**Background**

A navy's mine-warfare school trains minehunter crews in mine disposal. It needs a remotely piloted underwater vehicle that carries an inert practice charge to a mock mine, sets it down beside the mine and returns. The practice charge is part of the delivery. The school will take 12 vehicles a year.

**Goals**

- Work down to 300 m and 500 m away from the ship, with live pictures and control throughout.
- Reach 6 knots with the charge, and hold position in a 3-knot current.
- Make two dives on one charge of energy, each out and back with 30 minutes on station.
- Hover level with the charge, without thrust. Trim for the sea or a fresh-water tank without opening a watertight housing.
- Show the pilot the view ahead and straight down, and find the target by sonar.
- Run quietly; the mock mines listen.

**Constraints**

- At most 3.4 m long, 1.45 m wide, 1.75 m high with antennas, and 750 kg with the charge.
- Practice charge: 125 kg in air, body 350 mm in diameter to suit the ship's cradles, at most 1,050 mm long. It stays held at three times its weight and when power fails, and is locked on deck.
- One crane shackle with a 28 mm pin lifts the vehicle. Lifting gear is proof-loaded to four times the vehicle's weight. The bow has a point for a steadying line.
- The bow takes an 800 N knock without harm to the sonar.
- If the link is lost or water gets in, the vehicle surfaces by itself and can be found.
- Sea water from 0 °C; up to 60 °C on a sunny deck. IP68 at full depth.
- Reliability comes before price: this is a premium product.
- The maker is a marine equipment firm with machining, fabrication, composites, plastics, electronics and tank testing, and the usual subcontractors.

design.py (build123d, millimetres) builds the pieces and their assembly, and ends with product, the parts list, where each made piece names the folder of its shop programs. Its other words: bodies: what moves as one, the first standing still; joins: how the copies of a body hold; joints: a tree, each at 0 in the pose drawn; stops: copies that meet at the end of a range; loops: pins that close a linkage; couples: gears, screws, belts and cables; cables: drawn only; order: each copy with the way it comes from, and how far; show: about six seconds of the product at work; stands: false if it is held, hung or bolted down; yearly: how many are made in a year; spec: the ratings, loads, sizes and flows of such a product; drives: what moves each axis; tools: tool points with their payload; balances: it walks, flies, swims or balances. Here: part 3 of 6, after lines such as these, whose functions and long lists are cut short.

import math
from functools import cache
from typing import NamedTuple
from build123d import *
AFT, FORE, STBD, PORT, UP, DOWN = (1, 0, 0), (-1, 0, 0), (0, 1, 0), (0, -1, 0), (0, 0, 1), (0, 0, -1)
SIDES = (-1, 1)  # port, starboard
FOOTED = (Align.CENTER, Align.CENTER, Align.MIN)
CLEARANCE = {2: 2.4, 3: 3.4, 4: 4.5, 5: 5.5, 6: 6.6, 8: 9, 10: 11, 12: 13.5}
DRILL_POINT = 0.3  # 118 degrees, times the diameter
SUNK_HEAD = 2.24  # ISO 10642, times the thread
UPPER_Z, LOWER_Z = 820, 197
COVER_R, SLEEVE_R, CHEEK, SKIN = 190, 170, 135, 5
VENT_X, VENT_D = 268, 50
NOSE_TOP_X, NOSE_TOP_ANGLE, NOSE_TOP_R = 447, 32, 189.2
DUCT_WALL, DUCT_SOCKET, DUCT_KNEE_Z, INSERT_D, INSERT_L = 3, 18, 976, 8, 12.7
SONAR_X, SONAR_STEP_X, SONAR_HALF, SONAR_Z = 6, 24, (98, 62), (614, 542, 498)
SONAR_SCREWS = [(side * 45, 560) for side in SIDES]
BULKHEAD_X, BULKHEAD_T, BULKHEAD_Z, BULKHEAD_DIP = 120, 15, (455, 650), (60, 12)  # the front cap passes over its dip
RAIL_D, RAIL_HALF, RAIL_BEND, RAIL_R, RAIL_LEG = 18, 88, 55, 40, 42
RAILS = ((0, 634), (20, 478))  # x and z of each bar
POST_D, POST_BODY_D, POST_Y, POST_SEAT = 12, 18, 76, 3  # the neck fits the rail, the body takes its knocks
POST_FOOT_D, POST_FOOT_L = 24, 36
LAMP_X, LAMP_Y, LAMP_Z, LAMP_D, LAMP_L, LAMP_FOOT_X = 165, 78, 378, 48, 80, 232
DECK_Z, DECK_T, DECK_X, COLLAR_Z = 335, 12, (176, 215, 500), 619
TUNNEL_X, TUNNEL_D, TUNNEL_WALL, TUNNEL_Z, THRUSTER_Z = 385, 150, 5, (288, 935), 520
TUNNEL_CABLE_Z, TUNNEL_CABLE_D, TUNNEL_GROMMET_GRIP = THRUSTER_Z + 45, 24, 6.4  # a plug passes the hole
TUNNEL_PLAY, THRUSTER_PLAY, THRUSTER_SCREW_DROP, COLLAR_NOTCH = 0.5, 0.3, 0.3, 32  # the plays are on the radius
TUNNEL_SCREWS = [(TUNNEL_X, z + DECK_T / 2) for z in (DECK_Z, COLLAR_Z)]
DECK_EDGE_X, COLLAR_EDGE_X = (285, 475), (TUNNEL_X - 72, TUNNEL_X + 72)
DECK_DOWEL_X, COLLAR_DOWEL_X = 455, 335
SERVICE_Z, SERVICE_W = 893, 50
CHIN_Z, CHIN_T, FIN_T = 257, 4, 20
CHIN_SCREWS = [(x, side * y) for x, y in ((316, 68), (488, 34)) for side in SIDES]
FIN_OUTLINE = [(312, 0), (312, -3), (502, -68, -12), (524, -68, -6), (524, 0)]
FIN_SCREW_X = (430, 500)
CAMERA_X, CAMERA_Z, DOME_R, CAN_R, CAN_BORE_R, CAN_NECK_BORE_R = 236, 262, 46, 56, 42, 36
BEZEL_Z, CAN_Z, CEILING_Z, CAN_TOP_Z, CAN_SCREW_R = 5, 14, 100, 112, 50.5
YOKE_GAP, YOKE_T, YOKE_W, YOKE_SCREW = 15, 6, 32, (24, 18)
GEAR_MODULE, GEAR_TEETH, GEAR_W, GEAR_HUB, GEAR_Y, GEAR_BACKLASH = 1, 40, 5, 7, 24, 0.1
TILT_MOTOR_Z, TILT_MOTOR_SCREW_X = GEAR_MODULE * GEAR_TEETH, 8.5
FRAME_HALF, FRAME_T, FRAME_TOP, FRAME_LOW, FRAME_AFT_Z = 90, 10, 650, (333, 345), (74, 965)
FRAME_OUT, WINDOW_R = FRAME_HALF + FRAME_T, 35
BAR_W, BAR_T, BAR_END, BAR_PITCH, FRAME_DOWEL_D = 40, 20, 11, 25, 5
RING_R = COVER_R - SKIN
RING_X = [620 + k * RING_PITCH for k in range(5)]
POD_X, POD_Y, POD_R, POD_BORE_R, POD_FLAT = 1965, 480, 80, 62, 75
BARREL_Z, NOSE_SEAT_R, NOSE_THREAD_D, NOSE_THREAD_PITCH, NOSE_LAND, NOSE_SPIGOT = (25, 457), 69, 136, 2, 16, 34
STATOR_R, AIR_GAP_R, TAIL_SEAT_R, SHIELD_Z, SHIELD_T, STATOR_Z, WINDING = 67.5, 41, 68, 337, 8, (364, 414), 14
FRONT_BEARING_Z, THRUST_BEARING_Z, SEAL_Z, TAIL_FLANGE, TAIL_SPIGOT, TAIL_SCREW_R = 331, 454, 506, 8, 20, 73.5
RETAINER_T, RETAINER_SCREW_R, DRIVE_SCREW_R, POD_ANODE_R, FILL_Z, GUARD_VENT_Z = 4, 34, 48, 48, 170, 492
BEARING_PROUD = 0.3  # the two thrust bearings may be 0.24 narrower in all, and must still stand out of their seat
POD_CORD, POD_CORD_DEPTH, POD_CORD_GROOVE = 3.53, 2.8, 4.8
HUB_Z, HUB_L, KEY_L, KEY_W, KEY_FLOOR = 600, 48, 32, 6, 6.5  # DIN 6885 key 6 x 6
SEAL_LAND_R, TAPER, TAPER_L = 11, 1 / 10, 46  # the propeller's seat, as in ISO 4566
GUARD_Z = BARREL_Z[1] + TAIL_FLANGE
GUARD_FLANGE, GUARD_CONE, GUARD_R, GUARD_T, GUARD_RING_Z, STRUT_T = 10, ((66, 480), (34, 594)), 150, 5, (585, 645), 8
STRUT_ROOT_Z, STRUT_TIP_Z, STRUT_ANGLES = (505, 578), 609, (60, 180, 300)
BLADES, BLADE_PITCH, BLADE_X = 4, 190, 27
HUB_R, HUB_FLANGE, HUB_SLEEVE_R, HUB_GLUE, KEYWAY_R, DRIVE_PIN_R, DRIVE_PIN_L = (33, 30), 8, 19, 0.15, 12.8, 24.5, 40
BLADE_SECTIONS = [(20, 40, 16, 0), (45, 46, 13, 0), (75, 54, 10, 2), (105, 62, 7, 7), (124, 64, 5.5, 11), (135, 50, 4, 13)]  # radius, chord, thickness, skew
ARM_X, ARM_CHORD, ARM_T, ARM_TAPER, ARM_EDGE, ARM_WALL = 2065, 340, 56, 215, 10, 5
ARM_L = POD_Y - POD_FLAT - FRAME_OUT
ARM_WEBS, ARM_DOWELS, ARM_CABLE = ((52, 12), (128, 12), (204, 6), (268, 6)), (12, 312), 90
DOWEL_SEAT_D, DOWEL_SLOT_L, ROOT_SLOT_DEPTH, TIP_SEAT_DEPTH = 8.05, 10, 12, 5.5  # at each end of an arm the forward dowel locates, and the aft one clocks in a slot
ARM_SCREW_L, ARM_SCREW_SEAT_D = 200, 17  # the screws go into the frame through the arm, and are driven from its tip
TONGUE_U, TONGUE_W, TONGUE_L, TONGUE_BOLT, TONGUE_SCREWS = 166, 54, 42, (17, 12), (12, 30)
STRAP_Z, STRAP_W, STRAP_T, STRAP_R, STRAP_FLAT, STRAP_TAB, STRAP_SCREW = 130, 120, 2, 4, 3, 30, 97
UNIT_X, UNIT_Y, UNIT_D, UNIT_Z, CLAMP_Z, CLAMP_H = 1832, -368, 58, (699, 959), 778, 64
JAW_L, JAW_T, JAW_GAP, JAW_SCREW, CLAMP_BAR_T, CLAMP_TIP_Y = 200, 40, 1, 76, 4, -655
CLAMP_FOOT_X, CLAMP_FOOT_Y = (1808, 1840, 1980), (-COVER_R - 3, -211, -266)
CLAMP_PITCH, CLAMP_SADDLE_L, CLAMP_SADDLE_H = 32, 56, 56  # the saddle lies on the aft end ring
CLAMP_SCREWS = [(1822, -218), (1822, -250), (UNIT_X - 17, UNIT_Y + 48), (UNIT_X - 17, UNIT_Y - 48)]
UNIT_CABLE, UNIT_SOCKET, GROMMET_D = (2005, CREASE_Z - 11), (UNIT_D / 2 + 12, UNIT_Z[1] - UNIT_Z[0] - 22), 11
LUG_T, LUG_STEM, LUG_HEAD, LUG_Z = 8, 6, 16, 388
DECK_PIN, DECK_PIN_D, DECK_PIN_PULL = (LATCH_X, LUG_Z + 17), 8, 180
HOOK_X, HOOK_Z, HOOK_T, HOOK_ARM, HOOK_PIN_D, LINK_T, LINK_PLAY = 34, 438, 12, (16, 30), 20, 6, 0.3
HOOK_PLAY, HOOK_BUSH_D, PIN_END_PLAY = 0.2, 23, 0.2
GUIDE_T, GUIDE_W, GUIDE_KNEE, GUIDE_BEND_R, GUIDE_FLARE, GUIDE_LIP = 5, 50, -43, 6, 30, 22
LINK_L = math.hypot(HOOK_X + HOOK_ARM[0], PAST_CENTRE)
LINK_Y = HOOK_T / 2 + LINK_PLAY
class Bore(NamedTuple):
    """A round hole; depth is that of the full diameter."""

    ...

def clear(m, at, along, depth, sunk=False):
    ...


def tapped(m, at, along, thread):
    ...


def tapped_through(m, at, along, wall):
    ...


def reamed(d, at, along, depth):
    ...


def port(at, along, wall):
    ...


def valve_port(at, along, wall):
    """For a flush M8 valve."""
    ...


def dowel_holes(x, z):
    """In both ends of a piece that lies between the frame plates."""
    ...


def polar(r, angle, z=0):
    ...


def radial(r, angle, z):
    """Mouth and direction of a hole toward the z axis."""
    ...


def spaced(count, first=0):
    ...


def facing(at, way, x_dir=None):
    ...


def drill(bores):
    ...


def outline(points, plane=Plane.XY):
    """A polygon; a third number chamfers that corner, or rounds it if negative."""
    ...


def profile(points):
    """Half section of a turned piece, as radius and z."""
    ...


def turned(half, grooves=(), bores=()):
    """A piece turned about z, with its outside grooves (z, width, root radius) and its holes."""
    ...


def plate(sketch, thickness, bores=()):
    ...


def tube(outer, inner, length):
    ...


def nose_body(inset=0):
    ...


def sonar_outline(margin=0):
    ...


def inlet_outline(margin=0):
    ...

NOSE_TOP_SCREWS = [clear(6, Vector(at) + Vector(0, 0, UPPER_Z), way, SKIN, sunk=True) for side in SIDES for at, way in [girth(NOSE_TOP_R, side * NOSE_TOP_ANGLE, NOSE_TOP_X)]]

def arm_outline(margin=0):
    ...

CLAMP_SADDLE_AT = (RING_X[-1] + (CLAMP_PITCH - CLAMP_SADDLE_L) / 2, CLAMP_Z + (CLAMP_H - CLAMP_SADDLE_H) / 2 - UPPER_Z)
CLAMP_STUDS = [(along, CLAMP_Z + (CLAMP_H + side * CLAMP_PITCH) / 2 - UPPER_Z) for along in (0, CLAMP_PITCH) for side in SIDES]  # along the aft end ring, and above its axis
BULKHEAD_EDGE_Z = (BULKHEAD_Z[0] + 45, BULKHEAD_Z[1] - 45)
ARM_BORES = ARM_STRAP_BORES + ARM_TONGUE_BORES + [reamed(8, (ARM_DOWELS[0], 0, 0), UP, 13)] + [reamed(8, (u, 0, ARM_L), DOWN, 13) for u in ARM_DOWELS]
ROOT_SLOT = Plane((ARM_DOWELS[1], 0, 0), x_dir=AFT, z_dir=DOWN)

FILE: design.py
ARM_SCREW_SEATS = [Bore((u, 0, ARM_L), DOWN, ARM_SCREW_SEAT_D, ARM_L + FRAME_T - ARM_SCREW_L, flat=True) for u, _ in ARM_WEBS]


def arm_section():
    """Four webs, each with a screw port, and a solid nose and tail for the dowels."""
    with BuildSketch() as cells:
        half = ARM_T / 2 - ARM_WALL
        add(outline([(0, -half), (ARM_TAPER, -half, -300), (ARM_CHORD - ARM_EDGE, 0), (ARM_TAPER, half, -300), (0, half)]))
        with Locations((ARM_WEBS[0][0], 0)):
            Rectangle(ARM_WEBS[-1][0] - ARM_WEBS[0][0], ARM_T, align=(Align.MIN, Align.CENTER), mode=Mode.INTERSECT)
        for u, web in ARM_WEBS:
            with Locations((u, 0)):
                Rectangle(web, ARM_T, mode=Mode.SUBTRACT)
                Circle(10, mode=Mode.SUBTRACT)
        with Locations((ARM_T / 2 + 2, 0)):
            RectangleRounded(16, ARM_T - 4 * ARM_WALL, 7)
    with BuildSketch() as section:
        add(arm_outline())
        for cell in cells.faces():
            corners = [v for v in cell.vertices() if any(abs(abs(v.X - u) - web / 2) < 0.01 for u, web in ARM_WEBS)]
            add(cell.fillet_2d(1.5, corners), mode=Mode.SUBTRACT)
        with Locations(*[(u, 0) for u, _ in ARM_WEBS]):
            Circle(CLEARANCE[10] / 2, mode=Mode.SUBTRACT)
    return section.sketch


def dowel_slot(face):
    """It lies along the line of the two dowels, and takes up the scatter of their distance."""
    with BuildSketch(face) as slot:
        SlotOverall(DOWEL_SLOT_L, DOWEL_SEAT_D)
    return slot.sketch


def make_pod_arm():
    with BuildPart() as arm:
        extrude(arm_section(), ARM_L, dir=UP)
        drill(ARM_BORES + ARM_SCREW_SEATS)
        extrude(dowel_slot(ROOT_SLOT), -ROOT_SLOT_DEPTH, mode=Mode.SUBTRACT)
    return arm.part


TONGUE_T = ARM_T - 2 * ARM_WALL - 0.4
TONGUE_BOLTS = [clear(6, (su * TONGUE_BOLT[0], sv * TONGUE_BOLT[1], TONGUE_L), DOWN, TONGUE_L) for su in SIDES for sv in SIDES]
TONGUE_BORES = TONGUE_BOLTS + [tapped(6, (0, side * TONGUE_T / 2, z), (0, -side, 0), 14) for z in TONGUE_SCREWS for side in SIDES]


def tongue_outline():
    with BuildSketch() as tongue:
        RectangleRounded(TONGUE_W, TONGUE_T, 3)
    return tongue.sketch


def make_pod_tongue():
    """It is bolted to the barrel's flat, and enters the arm's middle cell."""
    return plate(tongue_outline(), TONGUE_L, TONGUE_BORES)


ARM_Z = ARM_X - POD_X
NOSE_THREAD_Z = (BARREL_Z[0] + NOSE_LAND, BARREL_Z[0] + NOSE_SPIGOT)
BARREL_THREAD_END = NOSE_THREAD_Z[1] + 4
NOSE_THREAD_MINOR_R = NOSE_THREAD_D / 2 - 0.54 * NOSE_THREAD_PITCH
GUARD_SCREW_ANGLES, POD_TAIL_SCREW_ANGLES = spaced(4, 45), spaced(4, 20)
FILL_PORTS = [valve_port(*radial(POD_R, a, FILL_Z), POD_R - POD_BORE_R) for a in (90, 270)]  # under the strap; the lower one fills, the upper one bleeds
BARREL_BORES = ([tapped(5, polar(TAIL_SCREW_R, a, BARREL_Z[1]), DOWN, 14) for a in GUARD_SCREW_ANGLES]
                + [tapped(4, polar(TAIL_SCREW_R, a, BARREL_Z[1]), DOWN, 10) for a in POD_TAIL_SCREW_ANGLES] + FILL_PORTS
                + [tapped(6, (POD_FLAT, b.at[1], ARM_Z + TONGUE_U + b.at[0]), FORE, 9.5)._replace(depth=11) for b in TONGUE_BOLTS]
                + [port((POD_FLAT, 0, ARM_Z + ARM_CABLE), FORE, POD_FLAT - POD_BORE_R)])
DOWEL_SEAT = Bore((POD_FLAT, 0, ARM_Z + ARM_DOWELS[0]), FORE, DOWEL_SEAT_D, TIP_SEAT_DEPTH, flat=True)
TIP_SLOT = Plane((POD_FLAT, 0, ARM_Z + ARM_DOWELS[1]), x_dir=UP, z_dir=AFT)
BARREL_FLAT_Z = (ARM_Z - 1, ARM_Z + ARM_CHORD + 1)


def barrel_profile(threaded=True):
    (z0, z1), thread_end = BARREL_Z, BARREL_THREAD_END
    crest = NOSE_THREAD_D / 2 if threaded else NOSE_THREAD_MINOR_R
    run_out = [(crest, thread_end), (NOSE_THREAD_MINOR_R, thread_end)] if threaded else []
    return profile([(POD_R, z0, 0.5), (NOSE_SEAT_R + 0.8, z0), (NOSE_SEAT_R, z0 + 3), (NOSE_SEAT_R, NOSE_THREAD_Z[0]), (crest, NOSE_THREAD_Z[0] + NOSE_SEAT_R - crest), *run_out,
                    (NOSE_THREAD_MINOR_R, thread_end + 6), (POD_BORE_R, thread_end + 7), (POD_BORE_R, SHIELD_Z), (STATOR_R, SHIELD_Z), (STATOR_R, z1 - TAIL_SPIGOT - 4),
                    (TAIL_SEAT_R, z1 - TAIL_SPIGOT - 2), (TAIL_SEAT_R, z1 - 3), (TAIL_SEAT_R + 0.8, z1), (POD_R, z1, 0.5)])


def make_pod_barrel():
    with BuildPart() as barrel:
        revolve(barrel_profile(), Axis.Z)
        with Locations((POD_FLAT, 0, BARREL_FLAT_Z[0])):
            Box(10, 2 * POD_R, BARREL_FLAT_Z[1] - BARREL_FLAT_Z[0], align=(Align.MIN, Align.CENTER, Align.MIN), mode=Mode.SUBTRACT)
        drill(BARREL_BORES + [DOWEL_SEAT])
        extrude(dowel_slot(TIP_SLOT), -TIP_SEAT_DEPTH, mode=Mode.SUBTRACT)
    return barrel.part


POD_NOSE_FLOOR = -56
POD_NOSE_GROOVES = [(BARREL_Z[0] + 6, POD_CORD_GROOVE, NOSE_SEAT_R - POD_CORD_DEPTH), (NOSE_THREAD_Z[0] - 1, 4.15, NOSE_THREAD_MINOR_R - 0.5)]
POD_NOSE_BORES = [tapped(12, (0, 0, POD_NOSE_FLOOR), DOWN, 13), Bore((0, 0, -POD_R), UP, 3, 10)]  # the compensator's stud, and its vent


def pod_nose_profile():
    land, (z0, z1) = NOSE_SEAT_R - 0.04, NOSE_THREAD_Z
    with BuildSketch(Plane.XZ) as half:
        with BuildLine():
            CenterArc((0, 0), POD_R, -90, 90)
            Polyline((POD_R, 0), (POD_R, BARREL_Z[0] - 0.5), (POD_R - 0.5, BARREL_Z[0]), (land, BARREL_Z[0]), (land, z0 - 2), (NOSE_THREAD_D / 2, z0 - 1), (NOSE_THREAD_D / 2, z1 - 1.5),
                     (NOSE_THREAD_D / 2 - 1.5, z1), (61, z1), (60, z1 - 1), (60, -26), (30, POD_NOSE_FLOOR), (0, POD_NOSE_FLOOR), (0, -POD_R))
        make_face()
    return half.sketch


def make_pod_nose():
    return turned(pod_nose_profile(), POD_NOSE_GROOVES, POD_NOSE_BORES)


def make_compensator():
    return turned(profile([(1.5, -10), (6, -10, 1), (6, 0), (16, 0), (16, 26), (50, 40), (50, 190, -10), (0, 190), (0, 20), (1.5, 20)]))


# The drive's screws are reached from the nose, and it leaves the barrel that way.
DRIVE_FACE_Z, DRIVE_L, DRIVE_SCREW_ANGLES = SHIELD_Z - 22, 70, spaced(3, 60)
DRIVE_SCREWS = [clear(4, polar(DRIVE_SCREW_R, a, DRIVE_FACE_Z), UP, SHIELD_Z - DRIVE_FACE_Z) for a in DRIVE_SCREW_ANGLES]
SHIELD_BORES = ([tapped_through(4, polar(DRIVE_SCREW_R, a, SHIELD_Z + SHIELD_T), DOWN, SHIELD_T) for a in DRIVE_SCREW_ANGLES]
                + [Bore(polar(DRIVE_SCREW_R, a, SHIELD_Z + SHIELD_T), DOWN, 16, SHIELD_T + 1) for a in spaced(3)])
WAVE_SPRING_Z = FRONT_BEARING_Z - 3


def shield_profile():
    r, face = STATOR_R - 0.025, SHIELD_Z + SHIELD_T
    return profile([(17, WAVE_SPRING_Z - 5, 0.5), (31, WAVE_SPRING_Z - 5, 1), (31, SHIELD_Z), (r, SHIELD_Z, 0.6), (r, STATOR_Z[0], 0.5), (r - 5, STATOR_Z[0], 0.5), (r - 5, face),
                    (23.515, face, 0.8), (23.515, WAVE_SPRING_Z), (17, WAVE_SPRING_Z)])


def make_bearing_shield():
    return turned(shield_profile(), bores=SHIELD_BORES)


def front_bearing_ring(outer):
    """6005. The balls are drawn as one ring on the inner race"""
    with BuildPart() as ring:
        add(tube(47, 40, 12) if outer else tube(32, 25, 12))
        with Locations((0, 0, 6)):
            Torus(18, 3.25 if outer else 3.2, mode=Mode.SUBTRACT if outer else Mode.ADD)
    return ring.part


def make_wave_spring():
    """Three waves, 4.5 high when free."""
    with BuildPart() as spring:
        for k, angle in enumerate(spaced(6)):
            z = 2.5 * (k % 2)
            for points, turn, arc in (([(19.5, z), (23, z), (23, z + 0.5), (19.5, z + 0.5)], angle, 62), ([(19.5, 0), (23, 0), (23, 3), (19.5, 3)], angle, 2)):
                revolve(profile(points).rotate(Axis.Z, turn), Axis.Z, arc)
    return spring.part


def make_pod_drive():
    front = DRIVE_FACE_Z - DRIVE_L
    with BuildPart() as drive:
        revolve(profile([(0, front), (56, front, 3), (56, DRIVE_FACE_Z), (0, DRIVE_FACE_Z)]), Axis.Z)
        with BuildSketch(Plane.XY.offset(DRIVE_FACE_Z)):
            with PolarLocations(DRIVE_SCREW_R, 3, DRIVE_SCREW_ANGLES[0]):
                Circle(7)
        extrude(amount=SHIELD_Z - DRIVE_FACE_Z)
        with Locations((20, 0, front - 6)):
            Box(22, 44, 12)
        drill([Bore(polar(DRIVE_SCREW_R, a, front), UP, 9, DRIVE_L, flat=True) for a in DRIVE_SCREW_ANGLES] + DRIVE_SCREWS)
    return drive.part


def make_stator():
    (z0, z1), r = STATOR_Z, STATOR_R - 0.025
    return turned(profile([(AIR_GAP_R, z0), (44, z0), (44, z0 - WINDING, -5), (60, z0 - WINDING, -5), (60, z0), (r, z0), (r, z1), (60, z1), (60, z1 + WINDING, -5), (44, z1 + WINDING, -5), (44, z1), (AIR_GAP_R, z1)]))


def make_rotor():
    with BuildPart() as rotor:
        add(tube(2 * AIR_GAP_R - 2, 30, STATOR_Z[1] - STATOR_Z[0] + 4))
        with PolarLocations(AIR_GAP_R - 1, 10):
            Box(6, 3, 200, mode=Mode.SUBTRACT)
    return rotor.part


LOCKNUT_Z = THRUST_BEARING_Z + 30
SHAFT_END_Z = HUB_Z + HUB_L + 26
KEY_Z = HUB_Z + HUB_L / 2
SHAFT_RELIEFS = [(LOCKNUT_Z - 1.5, 3.15, 11.4), (HUB_Z + TAPER_L, 4.15, 6.6)]
JOURNAL_R, TAPER_END_R = 12.503, SEAL_LAND_R - TAPER * TAPER_L / 2  # k5 seats


def shaft_profile(stock=0):
    """stock: what the lathe leaves on the bearing seats and the seal's land for grinding."""
    collar, journal, land = STATOR_Z[1] + 2, JOURNAL_R + stock, SEAL_LAND_R + stock
    return profile([(0, FRONT_BEARING_Z - 1), (journal, FRONT_BEARING_Z - 1, 0.8 + stock), (journal, FRONT_BEARING_Z + 12), (14.98, FRONT_BEARING_Z + 12, 0.5), (14.98, collar), (17.5, collar, 0.5),
                    (17.5, collar + 8, 0.5), (15.5, collar + 8), (15.5, THRUST_BEARING_Z, 0.3), (journal, THRUST_BEARING_Z), (journal, LOCKNUT_Z), (12.5, LOCKNUT_Z + 1), (12.5, LOCKNUT_Z + 11, 1),
                    (land, LOCKNUT_Z + 11), (land, HUB_Z - 2 * stock / TAPER), (TAPER_END_R, HUB_Z + TAPER_L), (8, HUB_Z + TAPER_L), (8, SHAFT_END_Z, 1.4), (0, SHAFT_END_Z)])


def make_pod_shaft():
    with BuildPart() as shaft:
        add(turned(shaft_profile(), SHAFT_RELIEFS))
        with BuildSketch(Plane.YZ.offset(KEY_FLOOR)):
            with Locations((0, KEY_Z)):
                SlotOverall(KEY_L, KEY_W, rotation=90)
        extrude(amount=KEY_W, mode=Mode.SUBTRACT)
    return shaft.part


def make_key():
    with BuildPart() as key:
        with BuildSketch():
            SlotOverall(KEY_L, KEY_W)
        extrude(amount=KEY_W)
    return key.part


def make_locknut():
    with BuildPart() as locknut:
        revolve(profile([(12.5, 0), (16, 0), (19, 2), (19, 7), (12.5, 7)]), Axis.Z)
        with PolarLocations(19, 4):
            Box(4, 5, 20, mode=Mode.SUBTRACT)
    return locknut.part


def make_lip_seal():
    return turned(profile([(11, 1), (11, 3), (14, 5), (14, 7), (23.5, 7), (23.5, 0, 0.8), (20, 0), (20, 4), (15.5, 4), (13, 1)]))


RETAINER_SCREWS = [clear(4, polar(RETAINER_SCREW_R, a, 0), UP, RETAINER_T) for a in spaced(3)]
POD_TAIL_GROOVE = (BARREL_Z[1] - 13, POD_CORD_GROOVE, TAIL_SEAT_R - POD_CORD_DEPTH)
POD_TAIL_SCREWS = [clear(4, polar(TAIL_SCREW_R, a, GUARD_Z), DOWN, TAIL_FLANGE, sunk=True) for a in POD_TAIL_SCREW_ANGLES]
POD_ANODE_TAPS = [tapped(6, polar(POD_ANODE_R, a, GUARD_Z + 7), DOWN, 10) for a in (60, 180)]
POD_TAIL_BORES = ([clear(5, polar(TAIL_SCREW_R, a, GUARD_Z), DOWN, TAIL_FLANGE) for a in GUARD_SCREW_ANGLES] + POD_TAIL_SCREWS + POD_ANODE_TAPS
                  + [tapped(4, polar(RETAINER_SCREW_R, a, THRUST_BEARING_Z), UP, 10) for a in spaced(3)])
GUARD_PILOT_R = 60


def pod_tail_profile():
    front, spigot, end = BARREL_Z[1] - TAIL_SPIGOT, TAIL_SEAT_R - 0.04, SEAL_Z + 8
    return profile([(54, front, 1), (spigot, front, 1), (spigot, BARREL_Z[1]), (POD_R, BARREL_Z[1], 0.5), (POD_R, GUARD_Z, 0.5), (GUARD_PILOT_R - 0.05, GUARD_Z), (GUARD_PILOT_R - 0.05, GUARD_Z + 7, 1),
                    (34, GUARD_Z + 7, -4), (32, end, 1), (23.5, end, 0.8), (23.5, SEAL_Z), (22, SEAL_Z), (22, LOCKNUT_Z), (26, LOCKNUT_Z), (26, THRUST_BEARING_Z + BEARING_PROUD, 0.8), (54, THRUST_BEARING_Z + BEARING_PROUD, -2)])


def make_pod_tail():
    return turned(pod_tail_profile(), [POD_TAIL_GROOVE], POD_TAIL_BORES)


def retainer_outline():
    with BuildSketch() as ring:
        Circle(42)
        Circle(22, mode=Mode.SUBTRACT)
    return ring.sketch


def make_bearing_retainer():
    return plate(retainer_outline(), RETAINER_T, RETAINER_SCREWS)


GUARD_SCREWS = [clear(5, polar(TAIL_SCREW_R, a, GUARD_Z + GUARD_FLANGE), DOWN, GUARD_FLANGE, sunk=True) for a in GUARD_SCREW_ANGLES]
GUARD_BORES = GUARD_SCREWS + [Bore(*radial(GUARD_CONE[0][0], a, GUARD_VENT_Z), 6, 12) for a in (90, 270)]  # the cone floods and drains

def guard_hub_profile():
    (r0, z0), (r1, z1) = GUARD_CONE
    return profile([(GUARD_PILOT_R, GUARD_Z, 0.8), (POD_R, GUARD_Z, 0.5), (POD_R, GUARD_Z + GUARD_FLANGE, 0.8), (r0, GUARD_Z + GUARD_FLANGE), (r0, z0), (r1, z1, 1), (15, z1, 0.5),
                    (15, z1 - 8), (r1 - 3, z1 - 8), (GUARD_PILOT_R, z0 + 3)])


def make_guard_hub():
    return turned(guard_hub_profile(), bores=GUARD_BORES)


def strut_outline():
    (r0, z0), (r1, z1) = GUARD_CONE
    root = [(r0 + (r1 - r0) * (z - z0) / (z1 - z0), z) for z in STRUT_ROOT_Z]
    tip = GUARD_R - GUARD_T - 0.1
    return outline([root[0], (tip, GUARD_RING_Z[0] + 1), (tip, STRUT_TIP_Z), root[1]])


def make_guard_strut():
    return plate(strut_outline(), STRUT_T)


def make_guard_ring():
    return tube(2 * GUARD_R, 2 * (GUARD_R - GUARD_T), GUARD_RING_Z[1] - GUARD_RING_Z[0])


BLADE_ANGLES, DRIVE_PINS = spaced(BLADES, 45), [polar(DRIVE_PIN_R, a) for a in spaced(BLADES)]
NESTING_ANGLE = 45  # a propeller is drawn as it is sintered: on edge, along the diagonal of the powder bed
HUB_BORES = [reamed(5, at, UP, HUB_FLANGE + 2) for at in DRIVE_PINS]


def hub_profile():
    return profile([(SEAL_LAND_R, 0, 0.5), (HUB_R[0], 0, 0.5), (HUB_R[0], HUB_FLANGE, 0.3), (HUB_SLEEVE_R, HUB_FLANGE), (HUB_SLEEVE_R, HUB_L, 1), (TAPER_END_R, HUB_L, 0.5), (TAPER_END_R, TAPER_L)])


def make_propeller_hub():
    with BuildPart() as hub:
        revolve(hub_profile(), Axis.Z)
        Box(KEYWAY_R, KEY_W, HUB_L, align=(Align.MIN, Align.CENTER, Align.MIN), mode=Mode.SUBTRACT)
        drill(HUB_BORES)
    return hub.part


def propeller(hand):
    """Blades and boss are one piece. The boss is bonded on the hub's sleeve and its four drive pins, and lies between the hub's flange and the washer."""
    bore = HUB_SLEEVE_R + HUB_GLUE
    with BuildPart() as blade:
        for r, chord, thickness, skew in BLADE_SECTIONS:
            with BuildSketch(Plane.XY.offset(r)):
                with Locations((BLADE_X, -skew)):
                    Ellipse(chord / 2, thickness / 2, rotation=math.degrees(math.atan(BLADE_PITCH / (2 * math.pi * max(r, 35)))) - 90)
        loft()
    with BuildPart() as wheel:
        revolve(outline([(HUB_FLANGE, bore, 0.8), (HUB_FLANGE, HUB_R[0]), (HUB_L, HUB_R[1], -2), (HUB_L, bore)]), Axis.X)
        with Locations(*[Rot(a, 0, 0) for a in BLADE_ANGLES]):
            add(blade.part)
        drill([Bore((0, y, z), AFT, 5 + 2 * HUB_GLUE, HUB_L + 1) for y, z, _ in DRIVE_PINS])
        if hand < 0:
            mirror(about=Plane.XZ, mode=Mode.REPLACE)
    with BuildPart() as nested:
        with Locations(Rot(0, 0, NESTING_ANGLE)):
            add(wheel.part)
    return nested.part


def make_port_propeller():
    return propeller(1)


def make_starboard_propeller():
    return propeller(-1)


def clip_angle(r, t, bend_r, flat, half_gap):
    """Where a strap round radius r leaves it, so that its two ends lie half_gap from the middle."""
    reach = r + t + bend_r
    return math.degrees(math.atan2(flat, reach) + math.asin((half_gap + t + bend_r) / math.hypot(reach, flat)))


def clip_line(r, t, bend_r, flat, half_gap, tab):
    """Middle line of such a strap; its ends point along x."""
    angle = clip_angle(r, t, bend_r, flat, half_gap)
    with BuildLine() as line:
        hoop = CenterArc((0, 0), r + t / 2, 180, angle - 180)
        lead = Line(hoop @ 1, hoop @ 1 + (hoop % 1) * flat)
        knee = JernArc(lead @ 1, lead % 1, bend_r + t / 2, 90 - angle)
        Line(knee @ 1, knee @ 1 + Vector(tab, 0))
        mirror(about=Plane.XZ)
    return line.line


def clip(sizes, width, bores):
    with BuildSketch() as section:
        trace(clip_line(*sizes), sizes[1])
    return plate(section.sketch, width, bores)


POD_CLIP = (POD_R, STRAP_T, STRAP_R, STRAP_FLAT, ARM_T / 2, STRAP_TAB)
STRAP_BORES = [clear(6, (STRAP_SCREW, side * (ARM_T / 2 + STRAP_T), ARM_Z + u - STRAP_Z), (0, -side, 0), STRAP_T) for u, _ in ARM_WEBS[:2] for side in SIDES]


def make_pod_strap():
    return clip(POD_CLIP, STRAP_W, STRAP_BORES)


# ---------------------------------------------------------------- sensors and vertical thruster in the nose

POST_SCREWS = [clear(10, (side * POST_Y, z, BULKHEAD_T), DOWN, BULKHEAD_T) for _, z in RAILS for side in SIDES]
BULKHEAD_SCREWS = [clear(6, (y, z, BULKHEAD_T), DOWN, BULKHEAD_T) for y, z in SONAR_SCREWS]
BULKHEAD_BORES = (POST_SCREWS + BULKHEAD_SCREWS
                  + [tapped(6, (side * FRAME_HALF, z, BULKHEAD_T / 2), (-side, 0, 0), 16) for z in BULKHEAD_EDGE_Z for side in SIDES]
                  + [reamed(FRAME_DOWEL_D, (side * FRAME_HALF, sum(BULKHEAD_Z) / 2, BULKHEAD_T / 2), (-side, 0, 0), 12) for side in SIDES])
SONAR_PLUG_Z = SONAR_SCREWS[0][1]
SONAR_TAPS = [tapped(6, (BULKHEAD_X, y, z), FORE, 14) for y, z in SONAR_SCREWS]


def bulkhead_outline():
    with BuildSketch() as bulkhead:
        with Locations((0, sum(BULKHEAD_Z) / 2)):
            RectangleRounded(2 * FRAME_HALF, BULKHEAD_Z[1] - BULKHEAD_Z[0], 6)
        with Locations((0, SONAR_PLUG_Z)):
            SlotOverall(120, 50, rotation=90, mode=Mode.SUBTRACT)
        (half, dip), top = BULKHEAD_DIP, BULKHEAD_Z[1]
        add(outline([(-half, top), (2 * dip - half, top - dip, -20), (half - 2 * dip, top - dip, -20), (half, top)]), mode=Mode.SUBTRACT)
    return bulkhead.sketch


def make_sonar_bulkhead():
    return plate(bulkhead_outline(), BULKHEAD_T, BULKHEAD_BORES)


def make_sonar_head():
    top, step, low = SONAR_Z
    with BuildPart() as sonar:
        extrude(Plane.YZ.offset(SONAR_X) * sonar_outline(), BULKHEAD_X - 14 - SONAR_X, dir=AFT)
        with Locations((SONAR_X, 0, step)):
            Box(SONAR_STEP_X - SONAR_X, 300, 100, align=(Align.MIN, Align.CENTER, Align.MAX), mode=Mode.SUBTRACT)
        with BuildSketch(Plane.YZ.offset(SONAR_X)):
            with Locations((0, top - 18), (0, step + 18)):
                RectangleRounded(160, 20, 4)
        extrude(amount=3, mode=Mode.SUBTRACT)
        with BuildSketch(Plane.YZ.offset(SONAR_X)):
            with Locations((0, (top + step) / 2)):
                with GridLocations(178, 44, 2, 2):
                    Circle(4)
        extrude(amount=2, mode=Mode.SUBTRACT)
        with BuildSketch(Plane.YZ.offset(BULKHEAD_X)):
            with Locations((0, SONAR_PLUG_Z)):
                RectangleRounded(120, 80, 10)
        extrude(amount=-15)
        with BuildSketch(Plane.YZ.offset(BULKHEAD_X)):
            with Locations((0, SONAR_PLUG_Z)):
                Circle(11)
        extrude(amount=40)
        drill(SONAR_TAPS)
    return sonar.part


RAIL_SCREWS = [clear(6, (-RAIL_D / 2, side * POST_Y, 0), AFT, RAIL_D, sunk=True) for side in SIDES]
RAIL_SEAT_D = POST_D + 0.2
RAIL_BORES = [Bore((RAIL_D / 2, side * POST_Y, 0), FORE, RAIL_SEAT_D, POST_SEAT) for side in SIDES] + RAIL_SCREWS
POST_TIP_R = 4


def bent_rod(d, half, bend, r, leg, bores):
    """A bar along y, bent toward +x at both ends."""
    with BuildPart() as piece:
        with BuildLine() as path:
            bar = Line((0, 0), (0, half))
            knee = JernArc(bar @ 1, bar % 1, r, -bend)
            Line(knee @ 1, knee @ 1 + (knee % 1) * leg)
        with BuildSketch(Plane.XZ):
            Circle(d / 2)
        sweep(path=path.wire())
        mirror(about=Plane.XZ)
        drill(bores)
    return piece.part


def make_guard_rail():
    return bent_rod(RAIL_D, RAIL_HALF, RAIL_BEND, RAIL_R, RAIL_LEG, RAIL_BORES)


def post_length(rail):
    return BULKHEAD_X - RAILS[rail][0] - RAIL_D / 2 + POST_SEAT + DRILL_POINT * (RAIL_SEAT_D - 2 * POST_TIP_R)


def post_profile(rail):
    """Its tip is coned like the drilled seat in the rail."""
    length = post_length(rail)
    return profile([(0, 0), (POST_FOOT_D / 2, 0, 0.5), (POST_FOOT_D / 2, POST_FOOT_L), (POST_BODY_D / 2, POST_FOOT_L + 6), (POST_BODY_D / 2, length - 18), (POST_D / 2, length - 12), (POST_D / 2, length - DRILL_POINT * (POST_D - 2 * POST_TIP_R)), (POST_TIP_R, length), (0, length)])


def pin_profile(d, length):
    return profile([(0, 0), (d / 2, 0, 0.5), (d / 2, length, 0.5), (0, length)])


def end_taps(m, length, thread):
    return [tapped(m, (0, 0, 0), UP, thread), tapped(m, (0, 0, length), DOWN, thread)]


def rail_post(rail):
    return turned(post_profile(rail), bores=[tapped(10, (0, 0, 0), UP, 18), tapped(6, (0, 0, post_length(rail)), DOWN, 15)])


def make_upper_rail_post():
    return rail_post(0)


def make_lower_rail_post():
    return rail_post(1)


def edge_taps(places):
    return [tapped(6, (x, side * FRAME_HALF, DECK_T / 2), (0, -side, 0), 13) for x in places for side in SIDES]


LAMP_SCREWS = [clear(6, (LAMP_FOOT_X, side * LAMP_Y, 0), UP, DECK_T) for side in SIDES]
CAN_SCREW_ANGLES, DOME_SCREW_ANGLES = spaced(3), spaced(3, 60)  # the first hold the camera on the deck, the others close it
# Deck and collar are each dowelled to the frame. The tunnel slides through both, is drawn against their port sides by two screws, and lifts out with its thruster and duct.
TUNNEL_SCREW_BORE = clear(6, (TUNNEL_X, -FRAME_HALF, DECK_T / 2), STBD, FRAME_HALF - TUNNEL_D / 2)
COLLAR_BORES = edge_taps(COLLAR_EDGE_X) + dowel_holes(COLLAR_DOWEL_X, DECK_T / 2) + [TUNNEL_SCREW_BORE]
DECK_BORES = (edge_taps(DECK_EDGE_X) + dowel_holes(DECK_DOWEL_X, DECK_T / 2) + [TUNNEL_SCREW_BORE] + LAMP_SCREWS + [tapped_through(6, (x, y, 0), UP, DECK_T) for x, y in CHIN_SCREWS]
              + [tapped_through(4, Vector(CAMERA_X, 0) + polar(CAN_SCREW_R, a), UP, DECK_T) for a in CAN_SCREW_ANGLES])
THRUSTER_SCREWS = [clear(5, *radial(TUNNEL_D / 2, a, THRUSTER_Z - TUNNEL_Z[0]), TUNNEL_WALL)._replace(sink=SUNK_HEAD * 5 + 2 * THRUSTER_SCREW_DROP) for a in spaced(3)]
DUCT_R, DUCT_SCREW_Z = TUNNEL_D / 2 + DUCT_WALL + 0.5, TUNNEL_Z[1] - DUCT_SOCKET / 2
TUNNEL_BORES = (THRUSTER_SCREWS + [Bore(*radial(TUNNEL_D / 2, 0, TUNNEL_CABLE_Z - TUNNEL_Z[0]), TUNNEL_CABLE_D, TUNNEL_WALL + 2)]
                + [tapped_through(5, *radial(TUNNEL_D / 2, a, DUCT_SCREW_Z - TUNNEL_Z[0]), TUNNEL_WALL) for a in (90, 270)]
                + [tapped_through(6, *radial(TUNNEL_D / 2, 270, z - TUNNEL_Z[0]), TUNNEL_WALL) for _, z in TUNNEL_SCREWS])
DUCT_SCREWS = [clear(5, (TUNNEL_X, side * DUCT_R, DUCT_SCREW_Z), (0, -side, 0), DUCT_WALL) for side in SIDES]
INSERT_SEATS = [Bore(b.at, b.along, INSERT_D, SKIN + 2.5 + INSERT_L, flat=True) for b in NOSE_TOP_SCREWS]


def deck_outline():
    tip, corner, end = DECK_X
    with BuildSketch() as deck:
        add(outline([(tip, -35, -10), (corner, -FRAME_HALF, -10), (end, -FRAME_HALF, -10), (end, FRAME_HALF, -10), (corner, FRAME_HALF, -10), (tip, 35, -10)]))
        for at, r in (((CAMERA_X, 0), CAN_BORE_R + 0.3), ((TUNNEL_X, TUNNEL_PLAY), TUNNEL_D / 2 + TUNNEL_PLAY)):
            with Locations(at):
                Circle(r, mode=Mode.SUBTRACT)
    return deck.sketch


def make_sensor_deck():
    return plate(deck_outline(), DECK_T, DECK_BORES)


def collar_outline():
    """The thruster's lead and its grommet pass through the notch."""
    with BuildSketch() as collar:
        with Locations((TUNNEL_X, 0)):
            RectangleRounded(2 * FRAME_HALF, 2 * FRAME_HALF, 8)
            Rectangle(TUNNEL_D, COLLAR_NOTCH, align=(Align.MIN, Align.CENTER), mode=Mode.SUBTRACT)
        with Locations((TUNNEL_X, TUNNEL_PLAY)):
            Circle(TUNNEL_D / 2 + TUNNEL_PLAY, mode=Mode.SUBTRACT)
    return collar.sketch


def make_tunnel_collar():
    return plate(collar_outline(), DECK_T, COLLAR_BORES)


SERVICE_PORT = port((VENT_X, 0, DECK_T), DOWN, DECK_T)


def service_tab_outline():
    with BuildSketch() as tab:
        add(outline([(VENT_X - 20, -SERVICE_W / 2, -12), (TUNNEL_X, -SERVICE_W / 2), (TUNNEL_X, SERVICE_W / 2), (VENT_X - 20, SERVICE_W / 2, -12)]))
        with Locations((TUNNEL_X, 0)):
            Circle(TUNNEL_D / 2 + 0.05, mode=Mode.SUBTRACT)
    return tab.sketch


def make_service_tab():
    """It holds the socket for the deck plug and the charger under the nose's vent."""
    return plate(service_tab_outline(), DECK_T, [SERVICE_PORT])


def make_thruster_tunnel():
    with BuildPart() as tunnel:
        add(tube(TUNNEL_D, TUNNEL_D - 2 * TUNNEL_WALL, TUNNEL_Z[1] - TUNNEL_Z[0]))
        drill(TUNNEL_BORES)
    return tunnel.part


def duct_body(r, margin):
    """From the tunnel's end it turns into the shape of the mouth, and rises through the skin."""
    with BuildPart() as body:
        with BuildSketch(Plane.XY.offset(TUNNEL_Z[1])):
            with Locations((TUNNEL_X, 0)):
                Circle(r)
        with BuildSketch(Plane.XY.offset(DUCT_KNEE_Z)) as mouth:
            add(inlet_outline(margin))
        loft()
        extrude(mouth.sketch, 50, dir=UP)
    return body.part


def make_thruster_duct():
    """It carries the jet to the skin; two ears with inserts take the screws in the top of the nose."""
    with BuildPart() as ears:
        for b in NOSE_TOP_SCREWS:
            with Locations(facing(b.at, b.along)):
                Cylinder(INSERT_D, SKIN + INSERT_L + 6, align=FOOTED)
            side = math.copysign(1, b.at.Y)
            web = [(side * 30, TUNNEL_Z[1] + 2), (side * 62, TUNNEL_Z[1] + 2), (b.at.Y - side * 8, b.at.Z - 20), (b.at.Y - side * 8, b.at.Z - 8), (side * 30, b.at.Z - 8)]
            extrude(outline(web, Plane.YZ.offset(NOSE_TOP_X)), DUCT_WALL, both=True)
        add(nose_body(SKIN), mode=Mode.INTERSECT)
    with BuildPart() as duct:
        add(duct_body(DUCT_R, DUCT_WALL))
        add(nose_body(), mode=Mode.INTERSECT)
        add(ears.part)
        add(duct_body(TUNNEL_D / 2 - TUNNEL_WALL, 0), mode=Mode.SUBTRACT)
        with Locations((TUNNEL_X, 0, TUNNEL_Z[1] - DUCT_SOCKET)):
            add(tube(2 * DUCT_R, TUNNEL_D + 0.5, DUCT_SOCKET))
        drill(DUCT_SCREWS + INSERT_SEATS)
    return duct.part


THRUSTER_FACE = -50
THRUSTER_TAPS = [tapped(5, *radial(TUNNEL_D / 2 - TUNNEL_WALL, a, 0), 14) for a in spaced(3)]
LAMP_TAP = tapped(6, (LAMP_FOOT_X - LAMP_X, 0, DECK_Z + DECK_T - LAMP_Z), UP, 12)


def make_vertical_motor():
    with BuildPart() as motor:
        with PolarLocations(0, 3):
            Box(TUNNEL_D / 2, 12, 40, align=(Align.MIN, Align.CENTER, Align.CENTER))
        Cylinder(TUNNEL_D / 2 - TUNNEL_WALL - THRUSTER_PLAY, 40, mode=Mode.INTERSECT)
        revolve(profile([(0, THRUSTER_FACE + 40), (6.03, THRUSTER_FACE + 40), (6.03, THRUSTER_FACE), (24, THRUSTER_FACE), (32, THRUSTER_FACE + 20), (32, 130, -28), (0, 130)]), Axis.Z)
        with Locations((0, 0, THRUSTER_FACE)):
            Cylinder(6.03, 40, align=FOOTED, mode=Mode.SUBTRACT)
        drill(THRUSTER_TAPS)
    return motor.part


def make_vertical_propeller():
    with BuildPart() as blade:
        for r, chord in ((14, 24), (38, 38), (62, 40)):
            with BuildSketch(Plane.YZ.offset(r)):
                with Locations((0, THRUSTER_FACE - 20)):
                    Ellipse(chord / 2, 2, rotation=math.degrees(math.atan(18 / max(r, 20))))
        loft()
    with BuildPart() as rotor:
        revolve(profile([(0, THRUSTER_FACE + 39.9), (6, THRUSTER_FACE + 39.9), (6, THRUSTER_FACE - 1), (22, THRUSTER_FACE - 1), (20, THRUSTER_FACE - 50, -15), (0, THRUSTER_FACE - 50)]), Axis.Z)
        with PolarLocations(0, 4):
            add(blade.part)
    return rotor.part


def make_lamp():
    with BuildPart() as lamp:
        revolve(outline([(2, 0), (2, 19), (0, 20), (0, LAMP_D / 2, 1), (LAMP_L - 10, LAMP_D / 2), (LAMP_L, 10), (LAMP_L, 0)]), Axis.X)
        with Locations(LAMP_TAP.at):
            Box(20, 20, LAMP_D / 2, align=FOOTED)
        drill([LAMP_TAP])
    return lamp.part


FIN_SCREWS = [clear(5, (x, 0, CHIN_T), DOWN, CHIN_T, sunk=True) for x in FIN_SCREW_X]
FIN_BORES = [tapped(5, (x, 0, FIN_T / 2), PORT, 14) for x in FIN_SCREW_X]
CHIN_SPACER = (POST_D, 7, DECK_Z - CHIN_Z - CHIN_T)


def chin_plate_outline():
    with BuildSketch() as windows:
        with Locations((TUNNEL_X, 0)):
            Circle(TUNNEL_D / 2 - TUNNEL_WALL - 2)
            Rectangle(TUNNEL_D, FIN_T, mode=Mode.SUBTRACT)
        fillet(windows.vertices(), 5)
    half = [(304, 80, -12), (430, 80, -40), (504, 44, -12), (520, 12, -6)]
    with BuildSketch() as chin:
        add(outline(half + [(x, -y, r) for x, y, r in half[::-1]]))
        add(windows.sketch, mode=Mode.SUBTRACT)
        with Locations(*CHIN_SCREWS):
            Circle(CLEARANCE[6] / 2, mode=Mode.SUBTRACT)
    return chin.sketch


def make_chin_plate():
    return plate(chin_plate_outline(), CHIN_T, FIN_SCREWS)


def make_nose_bracket():
    return plate(outline(FIN_OUTLINE), FIN_T, FIN_BORES)


def make_chin_spacer():
    return tube(*CHIN_SPACER)


# ---------------------------------------------------------------- tilting camera

CAN_NECK_Z = DECK_Z - CAMERA_Z
CAN_BORES = ([clear(4, polar(CAN_SCREW_R, a, z), way, (CAN_NECK_Z - CAN_Z) / 2) for a in CAN_SCREW_ANGLES for z, way in ((CAN_Z, UP), (CAN_NECK_Z, DOWN))]
             + [tapped(4, polar(CAN_SCREW_R, a, CAN_Z), UP, 13) for a in DOME_SCREW_ANGLES]
             + [tapped(3, (s * YOKE_SCREW[0], s * YOKE_SCREW[1], CEILING_Z), UP, 7) for s in SIDES] + [port((0, 0, CAN_TOP_Z), DOWN, CAN_TOP_Z - CEILING_Z)])
BEZEL_T = 5
BEZEL_SCREWS = [clear(4, polar(CAN_SCREW_R, a, 0), UP, BEZEL_T) for a in CAN_SCREW_ANGLES + DOME_SCREW_ANGLES]
YOKE_SCREWS = [clear(3, (s * YOKE_SCREW[0], s * YOKE_SCREW[1], CEILING_Z - YOKE_T), UP, YOKE_T) for s in SIDES]
TILT_MOTOR_SCREWS = [clear(2, (s * TILT_MOTOR_SCREW_X, YOKE_GAP + YOKE_T, TILT_MOTOR_Z), PORT, YOKE_T) for s in SIDES]
GEAR_HUB_R = 8
GEAR_SET_SCREW = tapped(3, *radial(GEAR_HUB_R, 0, GEAR_W + GEAR_HUB / 2), GEAR_HUB_R - 1.5)._replace(depth=GEAR_HUB_R + 0.5)
DOME_GROOVE = (CAN_Z + 4, 2.7, CAN_BORE_R - 1.6)


def can_profile():
    return profile([(CAN_BORE_R + 0.6, CAN_Z), (CAN_R, CAN_Z, 0.5), (CAN_R, CAN_NECK_Z, 0.5), (CAN_BORE_R, CAN_NECK_Z), (CAN_BORE_R, CAN_TOP_Z, 1), (0, CAN_TOP_Z), (0, CEILING_Z),
                    (CAN_NECK_BORE_R, CEILING_Z), (CAN_NECK_BORE_R, CAN_NECK_Z - 3), (CAN_BORE_R, CAN_NECK_Z - 9), (CAN_BORE_R, CAN_Z + 2)])


def make_camera_can():
    return turned(can_profile(), bores=CAN_BORES)


def make_camera_dome():
    flange, spigot = BEZEL_Z + BEZEL_T, CAN_BORE_R - 0.05
    with BuildPart() as dome:
        with BuildSketch(Plane.XZ):
            with BuildLine():
                for r in (DOME_R, CAN_BORE_R):
                    CenterArc((0, 0), r, -90, 90)
                Line((0, -DOME_R), (0, -CAN_BORE_R))
                Polyline((DOME_R, 0), (DOME_R, flange), (CAN_R, flange), (CAN_R, CAN_Z), (spigot, CAN_Z), (spigot, CAN_Z + 9), (spigot - 1, CAN_Z + 10), (37.5, CAN_Z + 10), (37.5, CAN_Z), (CAN_BORE_R, flange - 2), (CAN_BORE_R, 0))
            make_face()
        revolve(axis=Axis.Z)
        z, width, root = DOME_GROOVE
        revolve(profile([(root, z), (CAN_R, z), (CAN_R, z + width), (root, z + width)]), Axis.Z, mode=Mode.SUBTRACT)
        drill([clear(4, polar(CAN_SCREW_R, a, flange), UP, CAN_Z - flange) for a in CAN_SCREW_ANGLES + DOME_SCREW_ANGLES])
    return dome.part


def bezel_outline():
    with BuildSketch() as bezel:
        Circle(CAN_R)
        Circle(DOME_R + 0.3, mode=Mode.SUBTRACT)
    return bezel.sketch


def make_dome_bezel():
    return plate(bezel_outline(), BEZEL_T, BEZEL_SCREWS)


def make_camera_yoke():
    with BuildPart() as yoke:
        with BuildSketch(Plane.XY.offset(CEILING_Z)):
            Circle(CAN_NECK_BORE_R - 1)
            Circle(11, mode=Mode.SUBTRACT)
        extrude(amount=-YOKE_T)
        for y in (-YOKE_GAP, YOKE_GAP + YOKE_T):
            extrude(outline([(-YOKE_W / 2, CEILING_Z), (-YOKE_W / 2, -12, -12), (YOKE_W / 2, -12, -12), (YOKE_W / 2, CEILING_Z)], Plane.XZ.offset(-y)), YOKE_T, dir=PORT)
        drill([*YOKE_SCREWS, *TILT_MOTOR_SCREWS, Bore((0, 30, 0), PORT, 6.2, 60), Bore((0, 30, TILT_MOTOR_Z), PORT, 10.2, 20), Bore((0, -30, TILT_MOTOR_Z), STBD, 23, 20, flat=True)])
    return yoke.part


CAMERA_LUG_R = 7
CAMERA_TAP = tapped(3, (CAMERA_LUG_R, 0, 0), FORE, 4.5)._replace(depth=5, flat=True)
TILT_MOTOR_TAPS = [tapped(2, (s * TILT_MOTOR_SCREW_X, 0, 0), DOWN, 5) for s in SIDES]


def make_tilt_camera():
    with BuildPart() as camera:
        with BuildSketch(Plane.YZ.offset(-6)):
            RectangleRounded(24, 24, 4)
        extrude(amount=-20)
        with BuildSketch(Plane.YZ.offset(-26)):
            Circle(8)
        extrude(amount=-10)
        with BuildSketch(Plane.XZ):
            Circle(CAMERA_LUG_R)
        extrude(amount=YOKE_GAP - 0.2, both=True)
        drill([Bore((0, 30, 0), PORT, 6, 60), CAMERA_TAP])
    return camera.part


def make_tilt_motor():
    """Its face is at z = 0, the shaft points along z."""
    return turned(profile([(0, -45), (11, -45, 1), (11, 0), (5, 0), (5, 2), (3.02, 2), (3.02, -12), (0, -12)]), bores=TILT_MOTOR_TAPS)


def gear_blank_profile():
    tip = GEAR_MODULE * (GEAR_TEETH / 2 + 1)
    return profile([(3, 0, 0.3), (tip, 0), (tip, GEAR_W), (GEAR_HUB_R, GEAR_W), (GEAR_HUB_R, GEAR_W + GEAR_HUB, 0.4), (3, GEAR_W + GEAR_HUB, 0.3)])


def make_tilt_gear():
    """Involute teeth of 20 degrees; a tooth stands on x."""
    pitch_r = GEAR_MODULE * GEAR_TEETH / 2
    base_r, root_r, tip_r = pitch_r * math.cos(math.radians(20)), pitch_r - 1.25 * GEAR_MODULE, pitch_r + GEAR_MODULE + 0.1

    def flank(r):
        involute = [math.tan(a) - a for a in (math.acos(min(base_r / r, 1)), math.radians(20))]
        return math.degrees((math.pi * GEAR_MODULE / 2 + GEAR_BACKLASH) / (2 * pitch_r) + involute[0] - involute[1])

    with BuildSketch() as gap:
        with BuildLine():
            flanks = [ThreePointArc(*[polar(r, side * flank(r)) for r in (root_r, pitch_r, tip_r)]) for side in SIDES]
            for end in (0, 1):
                Line(flanks[0] @ end, flanks[1] @ end)
        make_face()
    with BuildPart() as gear:
        revolve(gear_blank_profile(), Axis.Z)
        with BuildSketch():
            with PolarLocations(0, GEAR_TEETH, 180 / GEAR_TEETH):
                add(gap.sketch)
        extrude(amount=GEAR_W, mode=Mode.SUBTRACT)
        drill([GEAR_SET_SCREW])
    return gear.part


# ---------------------------------------------------------------- transponder and its clamp

JAW_BORES = ([clear(6, (-22, JAW_SCREW, CLAMP_H / 2), AFT, 22), tapped_through(6, (-22, -JAW_SCREW, CLAMP_H / 2), AFT, 22)]
             + [clear(5, (x - UNIT_X, y - UNIT_Y, z), way, CLAMP_H / 2) for x, y in CLAMP_SCREWS[2:] for z, way in ((0, UP), (CLAMP_H, DOWN))])
CLAMP_FOOT_SCREWS = [clear(8, (RING_X[-1] + along, CLAMP_FOOT_Y[1], UPPER_Z + up - CLAMP_Z), STBD, CLAMP_FOOT_Y[0] - CLAMP_FOOT_Y[1]) for along, up in CLAMP_STUDS]
CLAMP_SADDLE_BORES = [clear(8, (up, -CLAMP_FOOT_Y[0], RING_X[-1] + along - CLAMP_SADDLE_AT[0]), PORT, 12) for along, up in CLAMP_STUDS]
CLAMP_FOOT_BORES = CLAMP_FOOT_SCREWS + [clear(5, (x, y, z), way, CLAMP_H / 2) for x, y in CLAMP_SCREWS[:2] for z, way in ((0, UP), (CLAMP_H, DOWN))]


def jaw_outline():
    half = [(-JAW_GAP, JAW_L / 2, -3), (-22, JAW_L / 2, -8), (-22, JAW_SCREW - 10, -20), (-JAW_T, 24, -40)]
    with BuildSketch() as jaw:
        add(outline(half + [(x, -y, r) for x, y, r in half[::-1]]))
        Circle(UNIT_D / 2, mode=Mode.SUBTRACT)
    return jaw.sketch


def make_clamp_jaw():
    return plate(jaw_outline(), CLAMP_H, JAW_BORES)


def clamp_foot_outline():
    (x0, x1, x2), (y0, y1, y2) = CLAMP_FOOT_X, CLAMP_FOOT_Y
    return outline([(x0, y0, -2), (x0, y2, -3), (x1, y2, -3), (x1, y1, -11), (x2, y1, -6), (x2, y0, -2)])


def make_clamp_foot():
    return plate(clamp_foot_outline(), CLAMP_H, CLAMP_FOOT_BORES)


def clamp_saddle_outline():
    """About the hull's axis, x up and y to port. It passes through the cover, so that the foot is screwed metal on metal."""
    with BuildSketch() as saddle:
        with Locations((CLAMP_SADDLE_AT[1], 0)):
            Rectangle(CLAMP_SADDLE_H, -CLAMP_FOOT_Y[0], align=(Align.MIN, Align.MIN))
        Circle(RING_R, mode=Mode.SUBTRACT)
    return saddle.sketch


def make_clamp_saddle():
    return plate(clamp_saddle_outline(), CLAMP_SADDLE_L, CLAMP_SADDLE_BORES)


def clamp_bar_outline():
    x0, x1, back = CLAMP_FOOT_X[0] - 1, UNIT_X - 2, UNIT_X - JAW_T - 2
    with BuildSketch() as bar:
        add(outline([(x0, CLAMP_FOOT_Y[0], -2), (x0, UNIT_Y + 70, -40), (back, UNIT_Y + 22, -40), (back, UNIT_Y - 70, -40),
                     (x1 - 20, CLAMP_TIP_Y, -9), (x1, CLAMP_TIP_Y, -9), (x1, CLAMP_FOOT_Y[0], -2)]))
        with Locations((UNIT_X, UNIT_Y)):
            Circle(UNIT_D / 2 + 1, mode=Mode.SUBTRACT)
        with Locations(*CLAMP_SCREWS):
            Circle(CLEARANCE[5] / 2, mode=Mode.SUBTRACT)
    return bar.sketch


def make_clamp_bar():
    return plate(clamp_bar_outline(), CLAMP_BAR_T)


def make_transponder():
    r, length = UNIT_D / 2, UNIT_Z[1] - UNIT_Z[0]
    with BuildPart() as unit:
        add(turned(profile([(0, 0), (r - 10, 0, -10), (r, 55, -60), (r, length - 100), (r - 2, length - 98), (r - 2, length - 68), (r, length - 66), (r, length, -4), (0, length)])))
        with Locations(facing((0, 0, UNIT_SOCKET[1]), AFT)):
            Cylinder(15, UNIT_SOCKET[0], align=FOOTED)
    return unit.part


# ---------------------------------------------------------------- latch and dummy payload

HOOK_BORES = [reamed(HOOK_BUSH_D, (0, 0, HOOK_T), DOWN, HOOK_T + 2), reamed(8, (-HOOK_ARM[0], HOOK_ARM[1], HOOK_T), DOWN, HOOK_T + 2)]
LINK_BORES = [reamed(8, (x, 0, LINK_T), DOWN, LINK_T + 2) for x in (0, LINK_L)]
ACTUATOR_TAPS = [tapped(6, (0, side * BAR_PITCH, 0), UP, 13) for side in SIDES]
LATCH_PIN_L, GUIDE_Y = 2 * (FRAME_OUT + PIN_END_PLAY), HOOK_T / 2 + HOOK_PLAY
GUIDE_BORE = Bore((0, DECK_PIN[1] - HOOK_Z, 0), UP, DECK_PIN_D + 0.5, GUIDE_T + 1)
HOOK_SPACER = (28, HOOK_PIN_D + 0.2, FRAME_HALF - GUIDE_Y - GUIDE_T)
LINK_PIN_GRIP, ROD_PIN_GRIP = HOOK_T + LINK_T + 2 * LINK_PLAY, 2 * (LINK_Y + LINK_T) + LINK_PLAY


def hook_outline():
    """About its pivot; the lug lies toward +x."""
    seat_z, tip, (back, high) = LUG_Z - HOOK_Z, HOOK_X - LUG_STEM - 1.5, HOOK_ARM
    return outline([(tip, seat_z, -1), (tip, seat_z - 6, -3), (18, seat_z - 13, -6), (-3, seat_z - 13, -10), (-back - 12, high - 8, -30), (-back - 10, high + 11, -10), (-back + 12, high + 11, -10),
                    (21, 4, -20), (14, -24, -30), (14, seat_z, -2)])


def make_latch_hook():
    return plate(hook_outline(), HOOK_T, HOOK_BORES)


def link_outline():
    with BuildSketch() as link:
        with Locations((LINK_L / 2, 0)):
            SlotCenterToCenter(LINK_L, 18)
    return link.sketch


def make_latch_link():
    return plate(link_outline(), LINK_T, LINK_BORES)


def latch_pin_profile():
    """It passes through both frame plates, and is drawn out to either side."""
    return profile([(0, 0), (HOOK_PIN_D / 2 - 0.03, 0, 1), (HOOK_PIN_D / 2 - 0.03, LATCH_PIN_L, 1), (0, LATCH_PIN_L)])


def make_latch_pin():
    return turned(latch_pin_profile(), bores=end_taps(10, LATCH_PIN_L, 25))
